**Background**

Ship's engineers need a hand-operated globe valve for 50 mm bilge, pump discharge and feed water lines. It must shut off and throttle the flow, and also stop water from running back when a pump stops. It sits in a horizontal pipe with its handwheel on top, often in a cramped, wet space. We expect to sell 1,500 a year as a plain, mid-priced marine fitting.

**Goals**

- Work at 1.4 MPa with water up to 120 °C. Pass a shell test at 2.1 MPa and a seat test at 1.54 MPa.
- Close by itself on reverse flow and hold 0.4 MPa of back pressure.
- Shut against the seat test pressure with no more than 400 N at the handwheel's rim, and withstand that force.
- Go from open to shut in no more than four turns, and stay where it is set.
- When open, leave at least 90% of the pipe's bore area for the flow.
- Allow the hand drive to be greased, and the stem's seal to be tightened and renewed, with the line full.
- Allow worn sealing faces to be renewed without taking the valve out of the pipe.

**Constraints**

- Mates with JIS B2220 10K 50A pipe flanges: 155 mm across, four 19 mm holes on a 120 mm circle, astride the centre lines.
- Face to face 220 mm, bore 50 mm.
- No more than 320 mm from the pipe's axis to the highest point when open, and 180 mm wide across the pipe.
- No more than 22 kg, so that one fitter can lift it.
- Clockwise shuts.

## Design

## What the valve has to carry

The rim force sets the loads. With a 160 mm wheel and a 20 mm rim, the hand pulls at a radius of 70 mm, so 400 N gives 28 N m. If the stem's seal drags little, nearly all of that becomes thrust. The thread chosen below needs 9.75 mm × tan(4.7° + 8.8°) = 2.34 N m per kN and the domed stem tip about 0.2, together 2.55, so the thrust at a friction of 0.15 is 28 / 2.55 = 11 kN. Fresh grease at 0.10 would make it about 14 kN, so the test at 400 N must be run with the thread well greased. The stem, bush, yoke, bonnet joint, disc and seat all see this thrust.

The shell has to hold 2.1 MPa. The four bonnet studs carry that pressure and the thrust together.

## One disc for two jobs, and a screw out of the water

| Choice | Alternative | Why it loses |
|---|---|---|
| Loose disc, lifted by the flow and pressed down by the stem | Stop valve and check valve in series | Two flanged bodies in 220 mm get 110 mm each; the bulb alone is about 150 mm long |
| Stem thread above the seal, in a yoke | Thread inside the bonnet | Shorter and lighter, but the thread runs in bilge water and can't be greased with the line full |
| Screwed-in bronze seat | Seat cut in the iron body | It rusts, and a face worn past lapping scraps the body |
| Yoke and bonnet in one casting | Pillars and a bridge | More joints between the stem's seal and its thread, which must share an axis |

The disc falls by its own weight, which suits the upright stem. The wheel sets how far the flow can lift it, and so throttles the line.

## Enough lift for the flow, few enough turns

The throat is 58 mm and the seat's 45° cone opens to 60 mm. At 15 mm of lift, the shortest gap from the seat's mouth to the disc's lower edge is 11.7 mm on a mean diameter of 56 mm: π × 56 × 11.7 = 2,060 mm². The pipe has 1,963 mm². A lift of a quarter of the bore, 12.5 mm, leaves about 1,650 mm², or 84%, which is too little.

The seat also carries the disc's guide, on three ribs. Its ports keep about 1,990 mm², still a little more than the pipe.

For 15 mm in four turns the pitch must be at least 3.75 mm. Tr22 comes in 3, 5 and 8 mm:

- 3 mm needs five turns.
- 8 mm has a lead angle of 8°, close to the 8.8° friction angle at a friction of 0.15, so vibration could turn it.
- 5 mm takes three turns at 4.7° and locks.

## The force at the rim

At the seat test, water pushes up with 1.54 MPa × 2,734 mm² = 4.2 kN. I allow 2.9 kN more to seal, which is 16 MPa on the 185 mm² projected band. That makes 7.1 kN. Thread and tip take 7.1 × 2.55 = 18 N m, and I estimate 6 N m for the packing. The total of 24 N m is 345 N at the rim. A 125 mm wheel with the same rim would need about 460 N, so I take 160 mm, which also fits the 180 mm width.

The bush has nine turns of thread. Each offers about 150 mm², so 14 kN gives 10 MPa on greased bronze. Between its tip and the bush, the stem is thinnest beside its thread, at 16.3 mm: 14 kN / 209 mm² = 67 MPa.

## Sealing the stem and renewing the seal

Five rings of 6 mm graphite cord are tamped to 5 mm each in a 34 mm box. Two M12 gland nuts at 3 N m give about 2 × 3 / (0.2 × 0.012) = 2,500 N, or 5 MPa on the packing. The gland has about 12 mm left to follow wear.

A collar on the stem meets the bonnet's underside at full lift. It is the upper stop and also a back seat, which closes off the box for repacking. With its nuts off, the gland slides up to the boss and leaves 22 mm to work in.

## A shell that one fitter can lift

The bulb is 104 mm inside with walls of 9 to 10 mm. Hoop stress at the shell test is 2.1 × 52 / 9 = 12 MPa, low for grey iron. Each extra millimetre adds about 0.4 kg (0.05 m² of wall), so I stop there. Iron flanges to JIS B2239 mate with the steel ones and are 20 mm thick.

The bonnet has four M14 studs at 45 N m, about 45 / (0.2 × 0.014) = 16,000 N each. The gasket, 86 × 105 mm, has 2,850 mm² and starts at 22 MPa. At the shell test with the stem screwed down, water takes off 15 kN (2.1 MPa on the gasket's mean diameter of 95.5 mm) and the thrust up to 14 kN, so (64 − 15 − 14) kN / 2,850 mm² = 12 MPa stays on it.

## Materials and processes at 1,500 a year

Sand casting suits the hollow and ribbed pieces: patterns are affordable at this volume and only the working faces need machining.

| Piece | Material | Process | What it asks of the shape |
|---|---|---|---|
| Body | Cast iron | Sand cast round one core, turned, drilled, painted | Fillets, draft, three open mouths for the core |
| Bonnet | Cast iron | Sand cast, turned, milled, painted | Parting in the yoke's plane; box bored through the boss |
| Handwheel | Cast iron | Sand cast flat, hub turned, broached, painted | Oval spokes, drafted hub |
| Seat | Phosphor bronze | Sand cast, turned, cone ground | Ports and key slots with draft |
| Disc | Phosphor bronze | Sand cast, turned, drilled, cone ground | Cone and pin in one chucking |
| Gland | Phosphor bronze | Sand cast, turned, drilled | Drafted flange |
| Yoke bush | Phosphor bronze | Turned from bar | Thread relief |
| Stem | Brass CW617N | Turned from bar, square milled, shank polished | Thread run-outs |
| Packing seat ring | Brass C360 | Turned from bar | Plain ring |
| Name plate | Brass C260 | Laser cut | Flat |

Bought parts are the fibre gasket, packing cord, studs, nuts, lock screw and split pin.

## Putting it together

1. Screw the seat into the body with a castellated key at 120 N m, with sealant. Lap the disc on it, clean both and drop the disc in.
2. Fit the bonnet studs and gasket.
3. On the bench, put the packing seat ring and gland in the box. Screw the bush into the yoke and lock it, then feed the stem up from below.
4. Wind in the packing with its joints staggered, and fit the gland's studs and nuts.
5. Lower the bonnet with the stem raised, guide the stem into the disc's socket, and tighten the nuts crosswise.
6. Fit the wheel, name plate, nut and split pin, then test.

## Check against the brief

| Target | Verdict |
|---|---|
| 1.4 MPa at 120 °C; shell 2.1 MPa, seat 1.54 MPa | To be tested; hoop stress 12 MPa in the bulb |
| Closes by itself, holds 0.4 MPa | To be tested |
| Rim force up to 400 N | 345 N worked out with a greased thread; to be tested, as is the yoke at 400 N |
| Four turns, stays set | Turns: met, three. The 4.7° lead angle locks at a friction of 0.15; to be tested with grease and vibration |
| 90% of the bore area | Met with the disc fully lifted: the ports and the gap under it both exceed the bore's 1,963 mm² |
| Grease, tighten and repack with the line full | Grease and tighten: met. Repacking on the back seat: to be tested |
| Sealing faces renewable in the pipe | Met for access: the 74 mm seat passes the neck, which is clear to 75 mm. Breaking the set sealant is to be tried |
| Flanges, 220 mm length, 50 mm bore | Met: 155 mm across, four 19 mm holes on a 120 mm circle, astride the centre lines; 220 mm long, 50 mm bore |
| Height 320 mm, width 180 mm | Met: 288 mm open, 160 mm |
| Mass 22 kg | Estimated at about 18 kg, specified at 19.9 kg; to be weighed |
| Clockwise shuts | Met: right-hand thread |
| Mid-priced | Not costed; castings, machining and bought parts must be priced at 1,500 a year before release |

The bonnet's flanges don't meet, so a fitter who tightens the nuts by feel, past the limit of 45 N m, can crack the iron neck flange and let out scalding water. That need is missed. Before release, studs and flanges must be matched so that the studs yield before the iron cracks: the studs' highest yield load has to be worked out against the neck flange's strength in bending, and a sample overtightened to prove it. The model still lacks this matching.

Weak spots that stay open:

- A dry thread or an overtight gland could push the rim force past 400 N. The instructions must set the greasing and the gland nuts' 3 N m; if that can't be relied on, the wheel must grow towards 180 mm.
- The bush's lock screw holds by friction alone. If the bush turns in the vibration test, it needs a dog-point screw in a drilled hole.
- The wheel nut ends flush with its thread; the split pin above it is the safeguard.
- The stem's brass can lose zinc in salty bilge water, so its lower end needs inspection whenever the bonnet is off. The buyer must still be asked how salty the lines run; for seawater, the stem should change to a brass that resists zinc loss, or to bronze.

design.py (build123d, millimetres) builds the pieces and their assembly, and ends with product, the parts list, where each made piece names the folder of its shop programs. Its other words: bodies: what moves as one, the first standing still; joins: how the copies of a body hold; joints: a tree, each at 0 in the pose drawn; after: joints that move first; holds_by: the pair that keeps a setting, or hand, or load; stops: copies that meet at the end of a range; order: each copy with the way it comes from, and how far; show: about six seconds of the product at work; stands: false if it is held, hung or bolted down; mounted: what a wall, door or bench holds; set: formed after fitting; part_of: the larger machine; in_place: wound, tied or threaded where it sits; yearly: how many are made in a year; spec: the ratings, loads, sizes and flows of such a product; lead: screwed in along its way.

FILE: design.py
"""Flanged screw-down non-return globe valve, JIS 10K 50A, screwed shut. The flow runs toward +x."""
import math

from build123d import *


# Body: heights are from the pipe's axis
LENGTH, BORE, WALL = 220, 50, 10
FLANGE_D, FLANGE_T = 155, 20  # grey iron pipe flanges to JIS B2239 10K 50A, flat faced
BOLT_CIRCLE, BOLT_HOLE = 120, 19  # JIS B2239 and B2220 10K 50A: four M16 bolts, astride the centre lines
FLANGE_HUB_D, FLANGE_HUB_H = 86, 3  # stays when the flange's back is faced for the nuts
PIPE_D, BULB_D, BULB_R = 68, 124, 116  # BULB_R: the arc of its outline
NECK_D, NECK_TOP, NECK_FLANGE_T = 96, 94, 19.5
PAD_D, PAD_H = 26, 3  # drain boss, left blind
ARROW_Z, ARROW_L, ARROW_W, ARROW_HEAD, ARROW_H = -19, 42, 3, 9, 1.2  # shows the way of the flow
DECK_TOP, DECK_BOTTOM, DECK_HALF = 6, -10, 40  # level middle of the partition
SEAT_Z, SEAT_RECESS_D = 4, 75  # face for the seat's shoulder
BLEND, CORE_ROUND, EDGE = 5, 3, 2  # cast fillets and edges
DRAFT, SLOPE, STOCK = 2, 1 / 50, 2  # draft of short walls in degrees and of large faces; machining stock on iron
BREAK, THREAD_BREAK = 1, 1.5  # chamfers on turned edges

# Bonnet joint
JOINT_D, STUD_CIRCLE, STUD_D, STUD_L, STUD_TOP, STUD_HOLE = 150, 120, 14, 55, 130, 15.5
STUD_NUT_AF, STUD_NUT_H = 21, 12.8  # ISO 4032 M14
SPOT_D = 26  # spot faces under the nuts
SPIGOT_D, SPIGOT_H = 80, 6  # centres the bonnet in the neck
GASKET_D, GASKET_BORE = 105, 86  # a stock ring that the studs centre: 45 N m on the nuts seats it with 22 MPa
GASKET_T, GASKET_GAP = 2, 1.8  # as bought, and as squeezed: the seam between the flanges
PLAY, LOOSE = 0.1, 0.25  # off the shaft: close fits; the disc's pin and the gland's sleeve

# Bonnet: heights are from its joint face
COVER_T, COVER_RIM, NUT_SEAT = 17.5, 15, 14.5
BOSS_D, BOSS_BOTTOM, BOSS_TOP = 48, 80, 121
WINDOW_R, WINDOW_Z, LEG_R, LEG_ANGLE = 38.5, 51, 300, 8  # inside of the arms: an arch on two flatter arcs
WEB_W, WEB_T, RIB_T, ARM_DEPTH, ARM_ROUND, FOOT_BLEND = 30, 9, 12, 23, 3, 4  # T-section of an arm
BOX_D, BOX_TOP, LUG_D = 46, 25, 26
BOX_BORE, BOX_FLOOR, BOX_BOTTOM = 34, -12, -19
STEM_HOLE, BACK_SEAT = 23, 2.5

# Gland and packing
GLAND_W, GLAND_T, GLAND_SLEEVE, GLAND_BORE = 39, 11, 21, 22.5
GLAND_CENTRES, GLAND_HOLE, GLAND_STUD_L, GLAND_STUD_IN = 62, 13.5, 50, 14
RING_H, PACKING_H, PACKINGS = 4, 5, 5  # each ring is tamped from 6 to PACKING_H; 3 N m on the gland nuts holds 5 MPa
SMALL_D, SMALL_PITCH, SMALL_DRILL, SMALL_NUT_AF, SMALL_NUT_H = 12, 1.75, 10.2, 18, 10.8  # M12: gland studs and wheel nut

# Yoke bush
BUSH_FLANGE_D, BUSH_FLANGE_T = 39, 4
BUSH_D, BUSH_PITCH, BUSH_NECK_D, BUSH_NECK_L, BUSH_RECESS_D = 36, 1.5, 32, 12, 36.2
SPANNER_CENTRES, SPANNER_HOLE, SPANNER_DEPTH = 30, 3.2, 2.5  # for a face spanner with 3 mm pins
LOCK_D, LOCK_PITCH, LOCK_L, LOCK_KEY = 6, 1, 8, 3  # M6: from the back of the boss onto the bush's neck
LOCK_Z = BOSS_TOP - BUSH_NECK_L / 2

# Stem thread Tr22 x 5, right-handed
STEM_D, LEAD, FLANK, STEM_ROOT, NUT_BORE, NUT_ROOT = 22, 5, 15, 16.5, 17, 22.5
STEM_GROOVE, NUT_GROOVE = 1.75, 1.75  # widths at the root, class 7H/7e; the lead angle of 4.7 degrees locks any setting
LIFT = 15  # three turns, from the disc's seat to the back seat

# Seat, and the loose disc that the flow lifts and its weight shuts
SEAT_D, SEAT_PITCH, SEAT_RELIEF_D, SEAT_RELIEF_W = 68, 2, 65, 4
SHOULDER_D, SHOULDER_H = 74, 8  # passes through the neck
THROAT, SEAT_MOUTH = 58, 60  # the lapped 45 degree cone lies between them
SLOTS, SLOT_W, SLOT_DEPTH, SLOT_ROOT_D, SLOT_ROUND = 6, 10, 4, 65, 1.5  # for the castellated key that screws the seat in
GUIDE_D, GUIDE_BORE, GUIDE_BOTTOM, GUIDE_TOP = 19, 12, -20, -2
PORTS_D, SEAT_RIBS, SEAT_RIB_T = 57, 3, 4.5  # the ports together have the area of the pipe's bore
DISC_D, DISC_FACE_D, DISC_RIM, PIN_L = 64, 52, 10, 44
SOCKET_D, SOCKET_FLOOR, SOCKET_DEPTH, VENT_D, VENT_UP = 32, 12, 30, 4, 4
SOCKET_PLAY = 1  # off the stem's end, so that the seat alone centres the disc

# Stem: heights are from its lower end
COLLAR_D, COLLAR_BOTTOM = 29, 35
CROWN_R, CROWN_H = 100, 0.4  # the domed end lets the disc find its seat
THREAD_BOTTOM, THREAD_TOP, RELIEF_W = 128, 217, 8
SHANK_LEAD_IN = 5  # a cone from the thread's relief down to the shank
SQUARE = 13  # carries the wheel's torque
SCREW_L, SCREW_RELIEF_D, SCREW_RELIEF_W = 15, 9.4, 3
TIP_D, TIP_L, TIP_HOLE = 8, 5, 2

# Handwheel
WHEEL_D, RIM_D = 160, 20
HUB_TOP_D, HUB_TOP = 29, 10.5  # the boss under the nut
HUB_D, HUB_BARREL, HUB_BOTTOM, HUB_SHOULDER = 38, 6, -9, 8
SPOKES, SPOKE_W, SPOKE_T = 5, 16, 12
PLATE_D, PLATE_BORE, PLATE_T = 28, 13, 0.8  # name plate, which is also the nut's washer
SPLIT_D, SPLIT_L, SPLIT_EYE_W, SPLIT_EYE_H, SPLIT_LONGER, SPLIT_OPEN = 1.75, 16, 3.5, 4, 2.5, 60  # ISO 1234 2 x 16

# Where the pieces stand, above the pipe's axis
AXIS_Z = FLANGE_D / 2
NECK_BORE = NECK_D - 2 * WALL
BONNET_Z = NECK_TOP + GASKET_GAP
DISC_Z = SEAT_Z + SHOULDER_H - (SEAT_MOUTH - DISC_FACE_D) / 2
STEM_Z = DISC_Z + SOCKET_FLOOR
PACKING_Z = BONNET_Z + BOX_FLOOR + RING_H
GLAND_Z = PACKING_Z + PACKINGS * PACKING_H + GLAND_SLEEVE
BUSH_Z = BONNET_Z + BOSS_TOP
WHEEL_Z = STEM_Z + THREAD_TOP - HUB_BOTTOM
PLATE_Z = WHEEL_Z + HUB_TOP
SQUARE_TOP = PLATE_Z - STEM_Z - SCREW_RELIEF_W - BREAK / 2
STEM_L = SQUARE_TOP + SCREW_L + TIP_L
TIP_HOLE_Z = STEM_L - TIP_L + 0.75 * TIP_HOLE
SHANK_D = STEM_D - PLAY
BUSH_L = BOSS_TOP - BOSS_BOTTOM
SEAT_BOTTOM = DECK_BOTTOM - SEAT_Z
PIN_D = GUIDE_BORE - LOOSE
SPIGOT_R, SLEEVE_R, STEM_END_R = (SPIGOT_D - PLAY) / 2, (BOX_BORE - LOOSE) / 2, (STEM_D - SOCKET_PLAY) / 2
UNDERCUT_R = STEM_ROOT / 2 - PLAY  # what lies above the stem's thread passes through the bush
SOCKET_TOP = SOCKET_FLOOR + SOCKET_DEPTH
STEM_START = THREAD_BOTTOM - LEAD / 2  # first groove of the stem
NUT_START = STEM_Z + THREAD_BOTTOM - BUSH_Z  # the bush's grooves lie half a lead off the stem's
CONE_Z = BONNET_Z + BOX_BOTTOM - LIFT - STEM_Z + STEM_HOLE / 2 + BACK_SEAT  # apex of the collar's back seat
BOLTS = PolarLocations(BOLT_CIRCLE / 2, 4, 45, rotate=False).locations
STUDS = PolarLocations(STUD_CIRCLE / 2, 4, 45, rotate=False).locations
LUGS = GridLocations(0, GLAND_CENTRES, 1, 2).locations
SPANNER_PINS = GridLocations(0, SPANNER_CENTRES, 1, 2).locations
UP = (Align.CENTER, Align.CENTER, Align.MIN)

# Turned outlines, as (radius, height)
NECK_BORES = [(SPIGOT_D / 2 + BREAK, NECK_TOP), (SPIGOT_D / 2, NECK_TOP - BREAK), (SPIGOT_D / 2, NECK_TOP - SPIGOT_H),
              (SEAT_RECESS_D / 2, NECK_TOP - SPIGOT_H)]
SEAT_BORES = [(SEAT_RECESS_D / 2, SEAT_Z), (SEAT_D / 2, SEAT_Z), (SEAT_D / 2, DECK_BOTTOM - EDGE)]  # M68 x 2

BONNET_UNDER = [(BOX_D / 2 - EDGE, BOX_BOTTOM), (BOX_D / 2, BOX_BOTTOM + EDGE), (BOX_D / 2, -SPIGOT_H, CORE_ROUND),
                (SPIGOT_R - BREAK, -SPIGOT_H), (SPIGOT_R, BREAK - SPIGOT_H), (SPIGOT_R, 0)]
COVER_EDGE = [(JOINT_D / 2, COVER_RIM), (JOINT_D / 2 - BLEND, COVER_RIM + BLEND)]
BOSS_EDGE = [(JOINT_D / 2 - BLEND, BOSS_TOP - EDGE), (BOSS_D / 2 + BREAK, BOSS_TOP - EDGE), (BOSS_D / 2 - BREAK, BOSS_TOP)]
BOSS_BORES = [(BUSH_RECESS_D / 2, BOSS_TOP), (BUSH_RECESS_D / 2, BOSS_TOP - BUSH_NECK_L), (BUSH_D / 2, BOSS_TOP - BUSH_NECK_L),
              (BUSH_D / 2, BOSS_BOTTOM - BREAK)]  # M36 x 1.5
BOX_BORES = [(BOX_BORE / 2 + BREAK, BOX_TOP + BREAK), (BOX_BORE / 2, BOX_TOP - BREAK), (BOX_BORE / 2, BOX_FLOOR)]  # with a lead-in for the packing
BACK_SEAT_BORE = [(STEM_HOLE / 2, BOX_FLOOR), (STEM_HOLE / 2, BOX_BOTTOM + BACK_SEAT), (STEM_HOLE / 2 + BACK_SEAT, BOX_BOTTOM)]

SEAT_UNDER = [(GUIDE_D / 2 - BREAK, GUIDE_BOTTOM), (PORTS_D / 2 + BREAK, SEAT_BOTTOM)]
SEAT_THREAD = [(SEAT_D / 2 - THREAD_BREAK, SEAT_BOTTOM), (SEAT_D / 2, SEAT_BOTTOM + THREAD_BREAK), (SEAT_D / 2, -SEAT_RELIEF_W),
               (SEAT_RELIEF_D / 2, -SEAT_RELIEF_W), (SEAT_RELIEF_D / 2, 0)]  # M68 x 2
SEAT_SHOULDER = [(SHOULDER_D / 2, 0), (SHOULDER_D / 2, SHOULDER_H - BREAK), (SHOULDER_D / 2 - BREAK, SHOULDER_H)]
SEAT_CONE = [(SEAT_MOUTH / 2, SHOULDER_H), (THROAT / 2, SHOULDER_H - (SEAT_MOUTH - THROAT) / 2)]

DISC_FACE = [(PIN_D / 2 - BREAK, -PIN_L), (PIN_D / 2, BREAK - PIN_L), (PIN_D / 2, 0, CORE_ROUND), (DISC_FACE_D / 2, 0),
             (DISC_D / 2, (DISC_D - DISC_FACE_D) / 2), (DISC_D / 2, DISC_RIM - BREAK)]
DISC_SOCKET = [(DISC_D / 2 - BREAK, DISC_RIM), (SOCKET_D / 2, DISC_RIM, CORE_ROUND), (SOCKET_D / 2, SOCKET_TOP - BREAK),
               (SOCKET_D / 2 - BREAK, SOCKET_TOP)]
SOCKET_BORE = [(STEM_D / 2 + BREAK, SOCKET_TOP), (STEM_D / 2, SOCKET_TOP - BREAK), (STEM_D / 2, SOCKET_FLOOR)]

GLAND_NOSE = [(SLEEVE_R - BREAK / 2, -GLAND_SLEEVE), (SLEEVE_R, BREAK / 2 - GLAND_SLEEVE), (SLEEVE_R, 0)]
BUSH_THREAD = [(BUSH_D / 2 - BREAK, -BUSH_L), (BUSH_D / 2, BREAK - BUSH_L), (BUSH_D / 2, -BUSH_NECK_L - BREAK),
               (BUSH_NECK_D / 2, -BUSH_NECK_L - BREAK), (BUSH_NECK_D / 2, 0)]  # M36 x 1.5
BUSH_FLANGE = [(BUSH_FLANGE_D / 2, 0), (BUSH_FLANGE_D / 2, BUSH_FLANGE_T - BREAK), (BUSH_FLANGE_D / 2 - BREAK, BUSH_FLANGE_T)]

STEM_END = [((STEM_END_R - BREAK / 2) / 2, 0, CROWN_R), (STEM_END_R - BREAK, CROWN_H), (STEM_END_R, CROWN_H + BREAK), (STEM_END_R, COLLAR_BOTTOM),
            (COLLAR_D / 2 - BREAK, COLLAR_BOTTOM), (COLLAR_D / 2, COLLAR_BOTTOM + BREAK)]
STEM_SHANK = [(COLLAR_D / 2, CONE_Z - COLLAR_D / 2), (SHANK_D / 2, CONE_Z - SHANK_D / 2)]
STEM_RELIEF = [(SHANK_D / 2, THREAD_BOTTOM - RELIEF_W - SHANK_LEAD_IN), (UNDERCUT_R, THREAD_BOTTOM - RELIEF_W), (UNDERCUT_R, THREAD_BOTTOM),
               (SHANK_D / 2, THREAD_BOTTOM)]
STEM_HEAD = [(SHANK_D / 2, THREAD_TOP - BREAK), (SHANK_D / 2 - BREAK, THREAD_TOP), (UNDERCUT_R, THREAD_TOP), (UNDERCUT_R, SQUARE_TOP)]
SCREW_RELIEF = [(SCREW_RELIEF_D / 2, SQUARE_TOP), (SCREW_RELIEF_D / 2, SQUARE_TOP + SCREW_RELIEF_W), (SMALL_D / 2, SQUARE_TOP + SCREW_RELIEF_W)]
STEM_TIP = [(SMALL_D / 2, STEM_L - TIP_L - THREAD_BREAK), (SMALL_D / 2 - THREAD_BREAK, STEM_L - TIP_L), (TIP_D / 2, STEM_L - TIP_L),
            (TIP_D / 2, STEM_L - BREAK / 2), (TIP_D / 2 - BREAK / 2, STEM_L)]


def outline(points, plane=Plane.XZ):
    """A face through the points; a third number rounds that corner."""
    with BuildSketch(plane) as sketch:
        Polygon(*[p[:2] for p in points])
        for u, v, radius in (p for p in points if len(p) == 3):
            fillet(sketch.vertices().sort_by_distance((u, v))[0], radius)
    return sketch.sketch


def ring(outer, bore, height):
    with BuildPart() as part:
        Cylinder(outer / 2, height, align=UP)
        Hole(bore / 2)
    return part.part


def oval(width):
    """Outline of the gland and of the stuffing box under it."""
    end = Vector(0, GLAND_CENTRES / 2)
    way = Vector(1, 0).rotate(Axis.Z, math.degrees(math.asin((width - LUG_D) / GLAND_CENTRES)))
    a, b = way * width / 2, end + way * LUG_D / 2
    with BuildSketch() as sketch:
        with BuildLine():
            Line(a, b)
            ThreePointArc(b, (0, end.Y + LUG_D / 2), (-b.X, b.Y))
            Line((-b.X, b.Y), (-a.X, a.Y))
            mirror(about=Plane.XZ)
            for side in (1, -1):
                ThreePointArc((side * a.X, a.Y), (side * width / 2, 0), (side * a.X, -a.Y))
        make_face()
    return sketch.sketch


def thread_grooves(root, mouth, width, start, end):
    """The turns of a trapezoidal groove between two diameters, from its middle at height start on +x."""
    wide = width + abs(mouth - root) * math.tan(math.radians(FLANK))
    section = outline([(root / 2, -width / 2), (mouth / 2, -wide / 2), (mouth / 2, wide / 2), (root / 2, width / 2)])
    turn = Solid.sweep(section.face(), Edge.make_helix(LEAD, LEAD, root / 2), is_frenet=True)
    return [turn.moved(Pos(0, 0, start + k * LEAD)) for k in range(math.ceil((end - start) / LEAD))]


def barrel(bulb_r, arc_r, pipe_r, blend):
    """A bulb between two pipes, along x."""
    x = math.sqrt(arc_r**2 - (arc_r - bulb_r + pipe_r) ** 2)
    with BuildPart() as part:
        with BuildSketch() as half:
            with BuildLine():
                ThreePointArc((-x, pipe_r), (0, bulb_r), (x, pipe_r))
                Polyline((x, pipe_r), (LENGTH / 2, pipe_r), (LENGTH / 2, 0), (-LENGTH / 2, 0), (-LENGTH / 2, pipe_r), (-x, pipe_r))
            make_face()
            fillet([v for v in half.vertices() if abs(v.X) < LENGTH / 2 - 1], blend)
        revolve(axis=Axis.X)
    return part.part


def cast_disc(d, low, high):
    """A round cast flange about z, between two heights at the parting y = 0; its faces are drafted from there."""
    fall = d * SLOPE
    with BuildPart() as disc:
        Cylinder(d / 2, 3 * LENGTH, rotation=(0, 0, 90))
        section = [(-d, low + fall), (0, low), (d, low + fall), (d, high - fall), (0, high), (-d, high - fall)]
        extrude(outline(section, Plane.YZ), d, both=True, mode=Mode.INTERSECT)
    return disc.part


def body_casting():
    """The outside of the body, with its machining stock."""
    with BuildPart() as body:
        add(barrel(BULB_D / 2, BULB_R, PIPE_D / 2, BLEND))
        Cylinder(NECK_D / 2, NECK_TOP, align=UP)
        fillet(body.edges(Select.NEW).filter_by(GeomType.BSPLINE), 1.5 * BLEND)
        with Locations((0, 0, -BULB_D / 2 - PAD_H)):
            Cone(PAD_D / 2, PAD_D / 2 + 3 * PAD_H, 3 * PAD_H, align=UP)
        fillet(body.edges().sort_by(Axis.Z)[0], BLEND)
        fillet(body.edges().filter_by(GeomType.BSPLINE).filter_by_position(Axis.Z, -BULB_D, -BORE), BLEND)
        add(cast_disc(JOINT_D, NECK_TOP - NECK_FLANGE_T, NECK_TOP + 2 * STOCK))
        fillet(body.edges(Select.NEW), FOOT_BLEND)
        fillet(body.edges().filter_by(GeomType.ELLIPSE).filter_by_position(Axis.Z, 0, NECK_TOP).filter_by(lambda e: e.length > JOINT_D / 2), EDGE)
        with Locations(Rot(0, 90, 0), Rot(0, -90, 0)):
            add(cast_disc(FLANGE_D + 2 * STOCK, LENGTH / 2 - FLANGE_T - FLANGE_HUB_H, LENGTH / 2 + 2 * STOCK))
        fillet(body.edges(Select.NEW), BLEND)
        tail, neck, tip = -ARROW_L / 2, ARROW_L / 2 - ARROW_HEAD, ARROW_L / 2
        half = [(tail, ARROW_W / 2), (neck, ARROW_W / 2), (neck, ARROW_HEAD / 2)]
        arrow = outline([(x, ARROW_Z + z) for x, z in (*half, (tip, 0), *[(x, -z) for x, z in half[::-1]])])
        raised = extrude(arrow, BULB_D, dir=(0, -1, 0), mode=Mode.PRIVATE)
        add(raised & barrel(BULB_D / 2 + ARROW_H, BULB_R + ARROW_H, PIPE_D / 2, BLEND))
    return body.part


def waterway():
    """The room in the body: the inlet under the partition and the outlet over it."""
    run = BULB_D / 2
    with BuildPart() as room:
        add(barrel(BULB_D / 2 - WALL, BULB_R - WALL, BORE / 2, 3 * BLEND))
        Cylinder(NECK_BORE / 2, NECK_TOP, align=UP)
        fillet(room.edges(Select.NEW).filter_by(GeomType.BSPLINE), 1.5 * BLEND)
        top, bottom = ([(-DECK_HALF - run, z + run), (-DECK_HALF, z, 2 * BLEND), (DECK_HALF, z, 2 * BLEND), (DECK_HALF + run, z - run)]
                       for z in (DECK_TOP, DECK_BOTTOM))
        extrude(outline(top + bottom[::-1]), run, both=True, mode=Mode.SUBTRACT)
        fillet(room.edges(Select.NEW).filter_by(GeomType.BSPLINE), CORE_ROUND)
    return room.part


def make_body():
    end, rim, back = LENGTH / 2, FLANGE_D / 2, LENGTH / 2 - FLANGE_T
    turned_off = outline([(0, end), (rim - BREAK, end), (rim, end - BREAK), (rim, back), (FLANGE_HUB_D / 2, back), (FLANGE_HUB_D / 2, back - BLEND),
                          (rim + BLEND, back - BLEND), (rim + BLEND, end + BLEND), (0, end + BLEND)])
    with BuildPart() as body:
        add(body_casting())
        for side in (1, -1):
            revolve(Rot(0, side * 90, 0) * turned_off, Axis.X, mode=Mode.SUBTRACT)
            with BuildSketch(Plane.YZ.offset(side * back)):
                with Locations(BOLTS):
                    Circle(BOLT_HOLE / 2)
            extrude(amount=side * FLANGE_T, mode=Mode.SUBTRACT)
        split(bisect_by=Plane.XY.offset(NECK_TOP), keep=Keep.BOTTOM)
        add(waterway(), mode=Mode.SUBTRACT)
        revolve(outline([(0, NECK_TOP), *NECK_BORES, *SEAT_BORES, (0, SEAT_BORES[-1][1])]), Axis.Z, mode=Mode.SUBTRACT)
        with Locations(Plane.XY.offset(NECK_TOP)), Locations(STUDS):
            Hole(STUD_D / 2, NECK_FLANGE_T + EDGE)  # M14
    return body.part

def bonnet_casting():
    """Two arms of T-section, the boss, the cover and the stuffing box, with their machining stock."""
    rib, web, bevel = RIB_T / 2, WEB_W / 2, WEB_W * SLOPE
    half = [(-WEB_T + EDGE, web, ARM_ROUND), (WEB_T - bevel, web, ARM_ROUND), (WEB_T, rib, BLEND), (ARM_DEPTH - bevel, rib, ARM_ROUND + 1)]
    section = outline([*half, (ARM_DEPTH, 0, RIB_T), *[(u, -v, r) for u, v, r in half[::-1]]], Plane((WINDOW_R, 0, WINDOW_Z)))
    corner = math.sqrt(WINDOW_R**2 - (BOSS_BOTTOM - WINDOW_Z) ** 2)
    foot = math.sqrt(LEG_R**2 - WINDOW_Z**2) - LEG_R + WINDOW_R
    with BuildPart() as top:
        revolve(section, Axis((WINDOW_R - LEG_R, 0, WINDOW_Z), (0, 1, 0)), LEG_ANGLE)
        mirror(about=Plane.YZ)
        revolve(section, Axis((0, 0, WINDOW_Z), (0, -1, 0)), 180)
        add(cast_disc(BOSS_D, WINDOW_Z, BOSS_TOP + STOCK + BOSS_D * SLOPE / 2))
        fillet(top.edges(Select.NEW), ARM_ROUND)
        with BuildSketch(Plane.XZ) as window:
            with BuildLine():
                RadiusArc((foot, 0), (WINDOW_R, WINDOW_Z), -LEG_R)
                RadiusArc((WINDOW_R, WINDOW_Z), (corner, BOSS_BOTTOM), -WINDOW_R)
                mirror(about=Plane.YZ)
                Line((-corner, BOSS_BOTTOM), (corner, BOSS_BOTTOM))
                Line((-foot, 0), (foot, 0))
            make_face()
            fillet(window.vertices().group_by(Axis.Y)[-1], BLEND)
        extrude(amount=BOSS_D, both=True, taper=-DRAFT, mode=Mode.SUBTRACT)
        fillet(top.edges(Select.NEW).filter_by_position(Axis.Z, COVER_T, BOSS_TOP), EDGE)
        add(cast_disc(JOINT_D + 2 * STOCK, -2 * STOCK, COVER_T))
        fillet(top.edges(Select.NEW), FOOT_BLEND)
        add(stuffing_box())
        fillet(top.edges(Select.NEW), ARM_ROUND)
    return top.part


def stuffing_box():
    """The oval pad on the cover; its top falls away from the parting."""
    with BuildPart() as box:
        extrude(oval(BOX_D), 2 * BOX_TOP)
        roof = [(-BOX_D, 0), (BOX_D, 0), (BOX_D, BOX_TOP - BOX_D * SLOPE / 2), (0, BOX_TOP + BOX_D * SLOPE, BOX_D), (-BOX_D, BOX_TOP - BOX_D * SLOPE / 2)]
        extrude(outline(roof, Plane.YZ), BOX_D, both=True, mode=Mode.INTERSECT)
        fillet(box.edges().filter_by_position(Axis.Z, BOX_TOP - EDGE, BOX_TOP + EDGE).filter_by(Axis.X, reverse=True), EDGE)
    return box.part


def make_bonnet():
    with BuildPart() as bonnet:
        add(bonnet_casting())
        revolve(outline([(0, 0), (JOINT_D / 2, 0), *COVER_EDGE, *BOSS_EDGE, (0, BOSS_TOP)]), Axis.Z, mode=Mode.INTERSECT)
        revolve(outline([(0, BOX_BOTTOM), *BONNET_UNDER, (0, 0)]), Axis.Z)
        revolve(outline([(0, BOSS_TOP), *BOSS_BORES, *BOX_BORES, *BACK_SEAT_BORE, (0, BOX_BOTTOM)]), Axis.Z, mode=Mode.SUBTRACT)
        with Locations((0, 0, NUT_SEAT)), Locations(STUDS):
            Cylinder(SPOT_D / 2, COVER_T, align=UP, mode=Mode.SUBTRACT)
            Hole(STUD_HOLE / 2, NUT_SEAT)
        with Locations((0, 0, BOX_TOP + EDGE)), Locations(LUGS):
            Hole(SMALL_D / 2, EDGE + GLAND_STUD_IN + 1.5 * SMALL_PITCH)  # M12
            Hole(SMALL_DRILL / 2, EDGE + GLAND_STUD_IN + 3 * SMALL_PITCH)
        with Locations(Plane((0, BOSS_D / 2, LOCK_Z), z_dir=(0, 1, 0))):
            Hole(LOCK_D / 2, LOCK_L)  # M6
    return bonnet.part


def seat_ports(stock=0):
    """The openings between the seat's ribs, which widen downward; stock lies on top of the ribs."""
    with BuildPart() as ports:
        with BuildSketch(Plane.XY.offset(GUIDE_TOP + stock)) as plan:
            Circle(PORTS_D / 2)
            Circle(GUIDE_D / 2, mode=Mode.SUBTRACT)
            with PolarLocations(PORTS_D / 4, SEAT_RIBS, 90):
                Rectangle(PORTS_D / 2 + EDGE, SEAT_RIB_T, mode=Mode.SUBTRACT)
            fillet(plan.vertices(), CORE_ROUND)
        extrude(amount=GUIDE_BOTTOM - 2 * stock, taper=-DRAFT)
    return ports.part


def seat_slots():
    """Notches cast in the shoulder's rim, outside the sealing cone."""
    with BuildPart() as slots:
        with BuildSketch(Plane.XY.offset(SHOULDER_H - SLOT_DEPTH)):
            with PolarLocations((SLOT_ROOT_D + SLOT_W) / 2, SLOTS, 30):
                RectangleRounded(SLOT_W, SLOT_W, SLOT_ROUND)
        extrude(amount=SHOULDER_H, taper=-DRAFT)
    return slots.part


def make_seat():
    with BuildPart() as seat:
        revolve(outline([(0, GUIDE_BOTTOM), *SEAT_UNDER, *SEAT_THREAD, *SEAT_SHOULDER, *SEAT_CONE, (THROAT / 2, GUIDE_TOP), (0, GUIDE_TOP)]), Axis.Z)
        add(seat_ports(), mode=Mode.SUBTRACT)
        add(seat_slots(), mode=Mode.SUBTRACT)
        Hole(GUIDE_BORE / 2)
    return seat.part


def make_disc():
    with BuildPart() as disc:
        revolve(outline([(0, -PIN_L), *DISC_FACE, *DISC_SOCKET, (0, SOCKET_TOP)]), Axis.Z)
        revolve(outline([(0, SOCKET_TOP), *SOCKET_BORE, (0, SOCKET_FLOOR)]), Axis.Z, mode=Mode.SUBTRACT)
        with Locations(Plane.XZ * Pos(0, SOCKET_FLOOR + VENT_UP)):
            Hole(VENT_D / 2)
    return disc.part


def make_stem():
    with BuildPart() as stem:
        revolve(outline([(0, 0), *STEM_END, *STEM_SHANK, *STEM_RELIEF, *STEM_HEAD, *SCREW_RELIEF, *STEM_TIP, (0, STEM_L)]), Axis.Z)
        add(thread_grooves(STEM_ROOT, STEM_D + 1, STEM_GROOVE, STEM_START, THREAD_TOP + LEAD / 2), mode=Mode.SUBTRACT)
        with BuildSketch(Plane.XY.offset(THREAD_TOP)):
            Circle(STEM_D)
            Rectangle(SQUARE - PLAY, SQUARE - PLAY, mode=Mode.SUBTRACT)
        extrude(amount=SQUARE_TOP - THREAD_TOP, mode=Mode.SUBTRACT)
        with Locations(Plane.XZ * Pos(0, TIP_HOLE_Z)):
            Hole(TIP_HOLE / 2)
    return stem.part


def make_yoke_bush():
    with BuildPart() as bush:
        revolve(outline([(NUT_BORE / 2, -BUSH_L), *BUSH_THREAD, *BUSH_FLANGE, (NUT_BORE / 2, BUSH_FLANGE_T)]), Axis.Z)
        add(thread_grooves(NUT_ROOT, NUT_BORE - 1, NUT_GROOVE, NUT_START, BUSH_FLANGE_T + LEAD / 2), mode=Mode.SUBTRACT)
        with Locations((0, 0, BUSH_FLANGE_T)), Locations(SPANNER_PINS):
            Hole(SPANNER_HOLE / 2, SPANNER_DEPTH)
    return bush.part


def make_packing_seat():
    with BuildPart() as washer:
        add(ring(BOX_BORE - PLAY, GLAND_BORE, RING_H))
        chamfer(washer.edges().group_by(Axis.Z)[0], BREAK / 2)
    return washer.part


def make_gland():
    with BuildPart() as gland:
        extrude(oval(GLAND_W).moved(Pos(0, 0, GLAND_T)), -GLAND_T, taper=DRAFT)
        revolve(outline([(0, -GLAND_SLEEVE), *GLAND_NOSE, (0, 0)]), Axis.Z)
        Hole(GLAND_BORE / 2)
        with Locations(LUGS):
            Hole(GLAND_HOLE / 2)
    return gland.part


def wheel_casting(stock=0):
    """Rim, oval spokes and a hub with stock on both faces."""
    low, high, rim = HUB_BOTTOM - stock, HUB_TOP + stock, (WHEEL_D - RIM_D) / 2
    with BuildPart() as wheel:
        with BuildSketch(Plane.XZ):
            with BuildLine():
                ThreePointArc((HUB_D / 2 - HUB_BARREL, -RIM_D), (HUB_D / 2, 0), (HUB_D / 2 - HUB_BARREL, RIM_D))
                Polyline((HUB_D / 2 - HUB_BARREL, RIM_D), (0, RIM_D), (0, -RIM_D), (HUB_D / 2 - HUB_BARREL, -RIM_D))
            make_face()
        revolve(axis=Axis.Z)
        Torus(rim, RIM_D / 2)
        with BuildSketch(*[Plane.YZ.rotated((0, 0, 90 + k * 360 / SPOKES)) for k in range(SPOKES)]):
            Ellipse(SPOKE_W / 2, SPOKE_T / 2)
        extrude(amount=rim)
        fillet(wheel.edges(Select.NEW), EDGE)
        with Locations((0, 0, low)):
            Cylinder(HUB_D / 2 + EDGE, RIM_D, align=(Align.CENTER, Align.CENTER, Align.MAX), mode=Mode.SUBTRACT)
        edge, lean = HUB_TOP_D / 2, math.tan(math.radians(2 * DRAFT))
        above = [(0, high), (edge - stock * lean, high), (edge + (HUB_TOP - HUB_SHOULDER) * lean, HUB_SHOULDER, EDGE), (HUB_D / 2 + EDGE, HUB_SHOULDER)]
        revolve(outline([*above, (HUB_D / 2 + EDGE, 2 * RIM_D), (0, 2 * RIM_D)]), Axis.Z, mode=Mode.SUBTRACT)
    return wheel.part


def make_handwheel():
    with BuildPart() as wheel:
        add(wheel_casting())
        Box(SQUARE, SQUARE, 2 * RIM_D, mode=Mode.SUBTRACT)
    return wheel.part


def make_name_plate():
    return ring(PLATE_D, PLATE_BORE, PLATE_T)


def make_nut(d, across_flats, height):
    corner = across_flats / math.sqrt(3)
    bevel = (corner - across_flats / 2) * 0.8
    with BuildPart() as nut:
        with BuildSketch():
            RegularPolygon(corner, 6)
        extrude(amount=height)
        revolve(outline([(d / 2, 0), (across_flats / 2, 0), (corner + PLAY, bevel), (corner + PLAY, height - bevel),
                         (across_flats / 2, height), (d / 2, height)]), Axis.Z, mode=Mode.INTERSECT)
    return nut.part


def make_stud(d, length):
    with BuildPart() as stud:
        Cylinder(d / 2, length, align=(Align.CENTER, Align.CENTER, Align.MAX))
        chamfer(stud.edges().filter_by(GeomType.CIRCLE), 0.6)
    return stud.part


def make_lock_screw():
    with BuildPart() as screw:
        add(make_stud(LOCK_D, LOCK_L))
        with BuildSketch():
            RegularPolygon(LOCK_KEY / 2, 6, major_radius=False)
        extrude(amount=-3, mode=Mode.SUBTRACT)
    return screw.part


def make_split_pin():
    gap, turn = 0.01 * SPLIT_D, math.radians(SPLIT_OPEN)
    r, h = (SPLIT_EYE_W - SPLIT_D) / 2 + gap, SPLIT_EYE_H - SPLIT_EYE_W / 2  # inside of the eye, and its centre
    r_foot = (h * h + gap * gap - r * r) / (2 * (r - gap))
    x, z = (r_foot + gap) * r / (r_foot + r), r_foot * h / (r_foot + r)
    with BuildPart() as pin:
        for side, length in ((1, SPLIT_L + SPLIT_LONGER), (-1, SPLIT_L)):
            with BuildSketch() as section:  # half-round wire
                Circle(SPLIT_D / 2)
                with Locations((side * (gap - SPLIT_D), 0)):
                    Rectangle(2 * SPLIT_D, 2 * SPLIT_D, mode=Mode.SUBTRACT)
            bent = side * (gap + SPLIT_D - SPLIT_D * math.cos(turn)), -TIP_D - SPLIT_D * math.sin(turn)
            tail = length - TIP_D - SPLIT_D * turn
            with BuildLine(Plane.XZ) as leg:
                Line((side * gap, 0), (side * gap, -TIP_D))
                TangentArc((side * gap, -TIP_D), bent, tangent=(0, -1))
                Line(bent, (bent[0] + side * tail * math.sin(turn), bent[1] - tail * math.cos(turn)))
            sweep(section.sketch, path=leg.line)
        with BuildLine(Plane.XZ) as eye:
            foot = TangentArc((-gap, 0), (-x, z), tangent=(0, 1))
            loop = TangentArc((-x, z), (x, z), tangent=foot % 1)
            TangentArc((x, z), (gap, 0), tangent=loop % 1)
        sweep(section.sketch, path=eye.line)
    return pin.part


def at(height):
    """On the stem's axis, so far above the pipe's."""
    return Pos(0, 0, AXIS_Z + height)


if __name__ == "__main__":
    stud, stud_nut = make_stud(STUD_D, STUD_L), make_nut(STUD_D, STUD_NUT_AF, STUD_NUT_H)
    gland_stud, small_nut = make_stud(SMALL_D, GLAND_STUD_L), make_nut(SMALL_D, SMALL_NUT_AF, SMALL_NUT_H)
    packing = ring(BOX_BORE, SHANK_D, PACKING_H)
    assembly = Compound(children=[
        at(0) * make_body(),  # Body-1
        at(SEAT_Z) * make_seat(),  # Seat-1
        at(DISC_Z) * make_disc(),  # Disc-1
        at(NECK_TOP - (GASKET_T - GASKET_GAP) / 2) * ring(GASKET_D, GASKET_BORE, GASKET_T),  # Gasket-1
        at(BONNET_Z) * make_bonnet(),  # Bonnet-1
        *[at(STUD_TOP) * place * stud for place in STUDS],  # Bonnet stud
        *[at(BONNET_Z + NUT_SEAT) * place * stud_nut for place in STUDS],  # Bonnet nut
        at(BONNET_Z + BOX_FLOOR) * make_packing_seat(),  # Packing seat ring-1
        *[at(PACKING_Z + k * PACKING_H) * packing for k in range(PACKINGS)],  # Packing ring
        at(GLAND_Z) * make_gland(),  # Gland-1
        *[at(BONNET_Z + BOX_TOP - GLAND_STUD_IN + GLAND_STUD_L) * place * gland_stud for place in LUGS],  # Gland stud
        *[at(GLAND_Z + GLAND_T) * place * small_nut for place in LUGS],  # Gland nut
        at(BUSH_Z) * make_yoke_bush(),  # Yoke bush-1
        at(BONNET_Z + LOCK_Z) * Pos(0, BUSH_NECK_D / 2 + LOCK_L) * Rot(-90, 0, 0) * make_lock_screw(),  # Lock screw-1
        at(STEM_Z) * make_stem(),  # Stem-1
        at(WHEEL_Z) * make_handwheel(),  # Handwheel-1
        at(PLATE_Z) * make_name_plate(),  # Name plate-1
        at(PLATE_Z + PLATE_T) * Rot(0, 0, 30) * small_nut,  # Wheel nut-1
        at(STEM_Z + TIP_HOLE_Z) * Pos(0, -TIP_D / 2) * Rot(90, 0, 0) * make_split_pin(),  # Split pin-1
    ])


def copies(name, count):
    return [f"{name}-{k + 1}" for k in range(count)]


def thread(male, d, pitch, start, end):
    return {"male": male, "d": d, "pitch": pitch, "from": start, "to": end}


OPEN = 360 * LIFT / LEAD
ABOVE, GREY = [0, 0, 1], "#66646e paint"
product = {
    "name": "Screw-down non-return globe valve, JIS 10K 50A",
    "yearly": 1500,
    "part_of": "ship's pipe line",
    "stands": False,
    "mounted": ["Body-1"],

    "pieces": {
        "Body": {"folder": "body", "material": "cast iron", "finish": GREY,
                 "threads": [thread(False, SEAT_D, SEAT_PITCH, [0, 0, SEAT_Z], [0, 0, DECK_BOTTOM])]},
        "Seat": {"folder": "seat", "material": "phosphor bronze", "finish": "bronze",
                 "threads": [thread(True, SEAT_D, SEAT_PITCH, [0, 0, -SEAT_RELIEF_W], [0, 0, SEAT_BOTTOM])]},
        "Disc": {"folder": "disc", "material": "phosphor bronze", "finish": "bronze"},
        "Gasket": {"bought": f"compressed non-asbestos fibre ring gasket {GASKET_BORE} x {GASKET_D} x {GASKET_T}, for water, oil and steam",
                   "material": "rubber-bonded aramid fibre", "finish": "dark grey", "grams": 10},
        "Bonnet": {"folder": "bonnet", "material": "cast iron", "finish": GREY,
                   "threads": [thread(False, BUSH_D, BUSH_PITCH, [0, 0, BOSS_TOP - BUSH_NECK_L], [0, 0, BOSS_BOTTOM]),
                               *[thread(False, SMALL_D, SMALL_PITCH, [0, p.position.Y, BOX_TOP], [0, p.position.Y, BOX_TOP - GLAND_STUD_IN]) for p in LUGS]]},
        "Packing seat ring": {"folder": "packing_seat", "material": "brass C360", "finish": "brass"},
        "Gland": {"folder": "gland", "material": "phosphor bronze", "finish": "bronze"},
        # The bush's flange and the bonnet's studs and nuts are painted in place, with the valve
        "Yoke bush": {"folder": "yoke_bush", "material": "phosphor bronze", "finish": GREY,
                      "threads": [thread(True, BUSH_D, BUSH_PITCH, [0, 0, -BUSH_NECK_L], [0, 0, -BUSH_L])]},
        "Stem": {"folder": "stem", "material": "brass CW617N", "finish": "#4a4040 graphite grease"},  # JIS C3771 bar; the shank is polished, the thread greased
        "Handwheel": {"folder": "handwheel", "material": "cast iron", "finish": "#e81e1e paint"},
        "Name plate": {"folder": "name_plate", "material": "brass C260", "finish": "brass"},
        # The packing is soft cord, cut to rings: it is drawn as squeezed, its joints shut, tight on the stem and in the box
        "Packing ring": {"bought": "braided graphite packing cord 6 x 6 with corrosion inhibitor, 90 long", "material": "expanded graphite", "finish": "dark grey", "grams": 4},
        "Bonnet stud": {"bought": f"ROD M{STUD_D}x{STUD_L}", "finish": GREY},
        "Bonnet nut": {"bought": f"ISO4032 M{STUD_D}", "finish": GREY},
        # The brass-coloured studs and nuts are steel, zinc plated and yellow passivated
        "Gland stud": {"bought": f"ROD M{SMALL_D}x{GLAND_STUD_L}", "finish": "brass"},
        "Gland nut": {"bought": f"ISO4032 M{SMALL_D}", "finish": "brass"},
        "Lock screw": {"bought": f"ISO4026 M{LOCK_D}x{LOCK_L}", "material": "stainless steel 304", "finish": "stainless steel"},
        "Wheel nut": {"bought": f"ISO4032 M{SMALL_D}", "finish": "brass"},
        "Split pin": {"bought": "opened split pin ISO1234 2 x 16, in 8 mm pin, brass", "material": "brass", "finish": "brass", "grams": 0.4, "set": True},
    },
    "bodies": {
        "valve": ["Body-1"],
        "spindle": ["Stem-1", "Handwheel-1", "Name plate-1", "Wheel nut-1", "Split pin-1"],
        "disc": ["Disc-1"],
    },
    "joins": [["Seat-1", "Body-1", "glue"]],  # screwed down to its shoulder with a sealant that sets in the thread
    "joints": [
        {"name": "wheel", "type": "screw", "on": "valve", "moves": "spindle", "at": [0, 0, AXIS_Z + BUSH_Z], "axis": ABOVE, "pitch": LEAD, "range": [0, OPEN]},
        # The flow lifts the disc as far as the stem stands open, at any setting; only the full opening is listed
        {"name": "lift", "type": "slide", "on": "valve", "moves": "disc", "at": [0, 0, AXIS_Z + DISC_Z], "axis": ABOVE, "range": [0, LIFT],
         "after": {"wheel": OPEN}, "holds_by": "load"},
    ],
    "stops": [
        {"joint": "wheel", "at": 0, "between": ["Stem-1", "Disc-1"]},
        {"joint": "wheel", "at": OPEN, "between": ["Stem-1", "Bonnet-1"]},
        {"joint": "lift", "at": 0, "between": ["Disc-1", "Seat-1"]},
        {"joint": "lift", "at": LIFT, "between": ["Disc-1", "Stem-1"]},
    ],
    "order": [
        {"put": ["Body-1"]},
        {"put": ["Seat-1"], "from": ABOVE, "travel": 120},  # 120 N m, by its slots
        {"put": ["Disc-1"], "from": ABOVE, "travel": 140},  # lapped in on the fitted seat, until marking blue shows an unbroken ring
        {"put": copies("Bonnet stud", 4), "from": ABOVE, "travel": 30},
        {"put": ["Gasket-1"], "from": ABOVE, "travel": 50},
        {"group": "top works", "steps": [
            {"put": ["Bonnet-1"]},
            {"put": ["Packing seat ring-1"], "path": [[0, 0, 50], [0, -80, 0]]},
            {"put": ["Gland-1"], "path": [[0, 0, 15], [0, -130, 0]]},
            {"put": ["Yoke bush-1"], "from": ABOVE, "travel": 50},
            {"put": ["Lock screw-1"], "from": [0, 1, 0], "travel": 15},
            {"put": ["Stem-1"], "from": [0, 0, -1], "travel": 210, "lead": LEAD, "at": [0, 0, AXIS_Z + BUSH_Z]},
            # With the gland slid up to the boss, each ring is wound round the plain shank and tamped home, its joint 120 degrees from the last
            *[{"put": [name], "in_place": "wound"} for name in copies("Packing ring", PACKINGS)],
            {"put": copies("Gland stud", 2), "from": ABOVE, "travel": 120},
            {"put": ["Gland nut-1"], "path": [[0, 0, 16], [0, -60, 0]]},
            {"put": ["Gland nut-2"], "path": [[0, 0, 16], [0, 60, 0]]},
        ]},
        {"put": ["@top works"], "from": ABOVE, "travel": 120},
        {"put": copies("Bonnet nut", 4), "from": ABOVE, "travel": 25},
        *[{"put": [name], "from": ABOVE, "travel": 45} for name in ("Handwheel-1", "Name plate-1", "Wheel nut-1")],
        {"put": ["Split pin-1"], "from": [0, -1, 0], "travel": 25},
    ],
    "show": [
        {"move": {"wheel": OPEN}, "seconds": 2},
        {"move": {"lift": LIFT}, "seconds": 0.7},
        {"move": {"lift": 0}, "seconds": 0.5},
        {"move": {"lift": LIFT}, "seconds": 0.7},
        {"move": {"wheel": 0, "lift": 0}, "seconds": 2},
    ],
    "spec": {
        "size": [LENGTH, WHEEL_D, 350],
        "grams": 19900,
        "mates": [["Body-1", f"PCD {BOLT_CIRCLE}"]],
        "loads": [{"in": "Body-1", "bar": 14}, {"joint": "wheel", "newton_metres": 28}],
        # The seat's three ports, and the ring-shaped gap under the lifted disc, each have the area of the pipe's bore
        "flows": [{"of": "water", "bar": 14, "in": [3 - LENGTH / 2, 0, AXIS_Z], "out": [LENGTH / 2 - 3, 0, AXIS_Z],
                   "open": {"wheel": OPEN, "lift": LIFT}, "shut": {"wheel": 0, "lift": 0}, "bore": BORE}],
    },
}
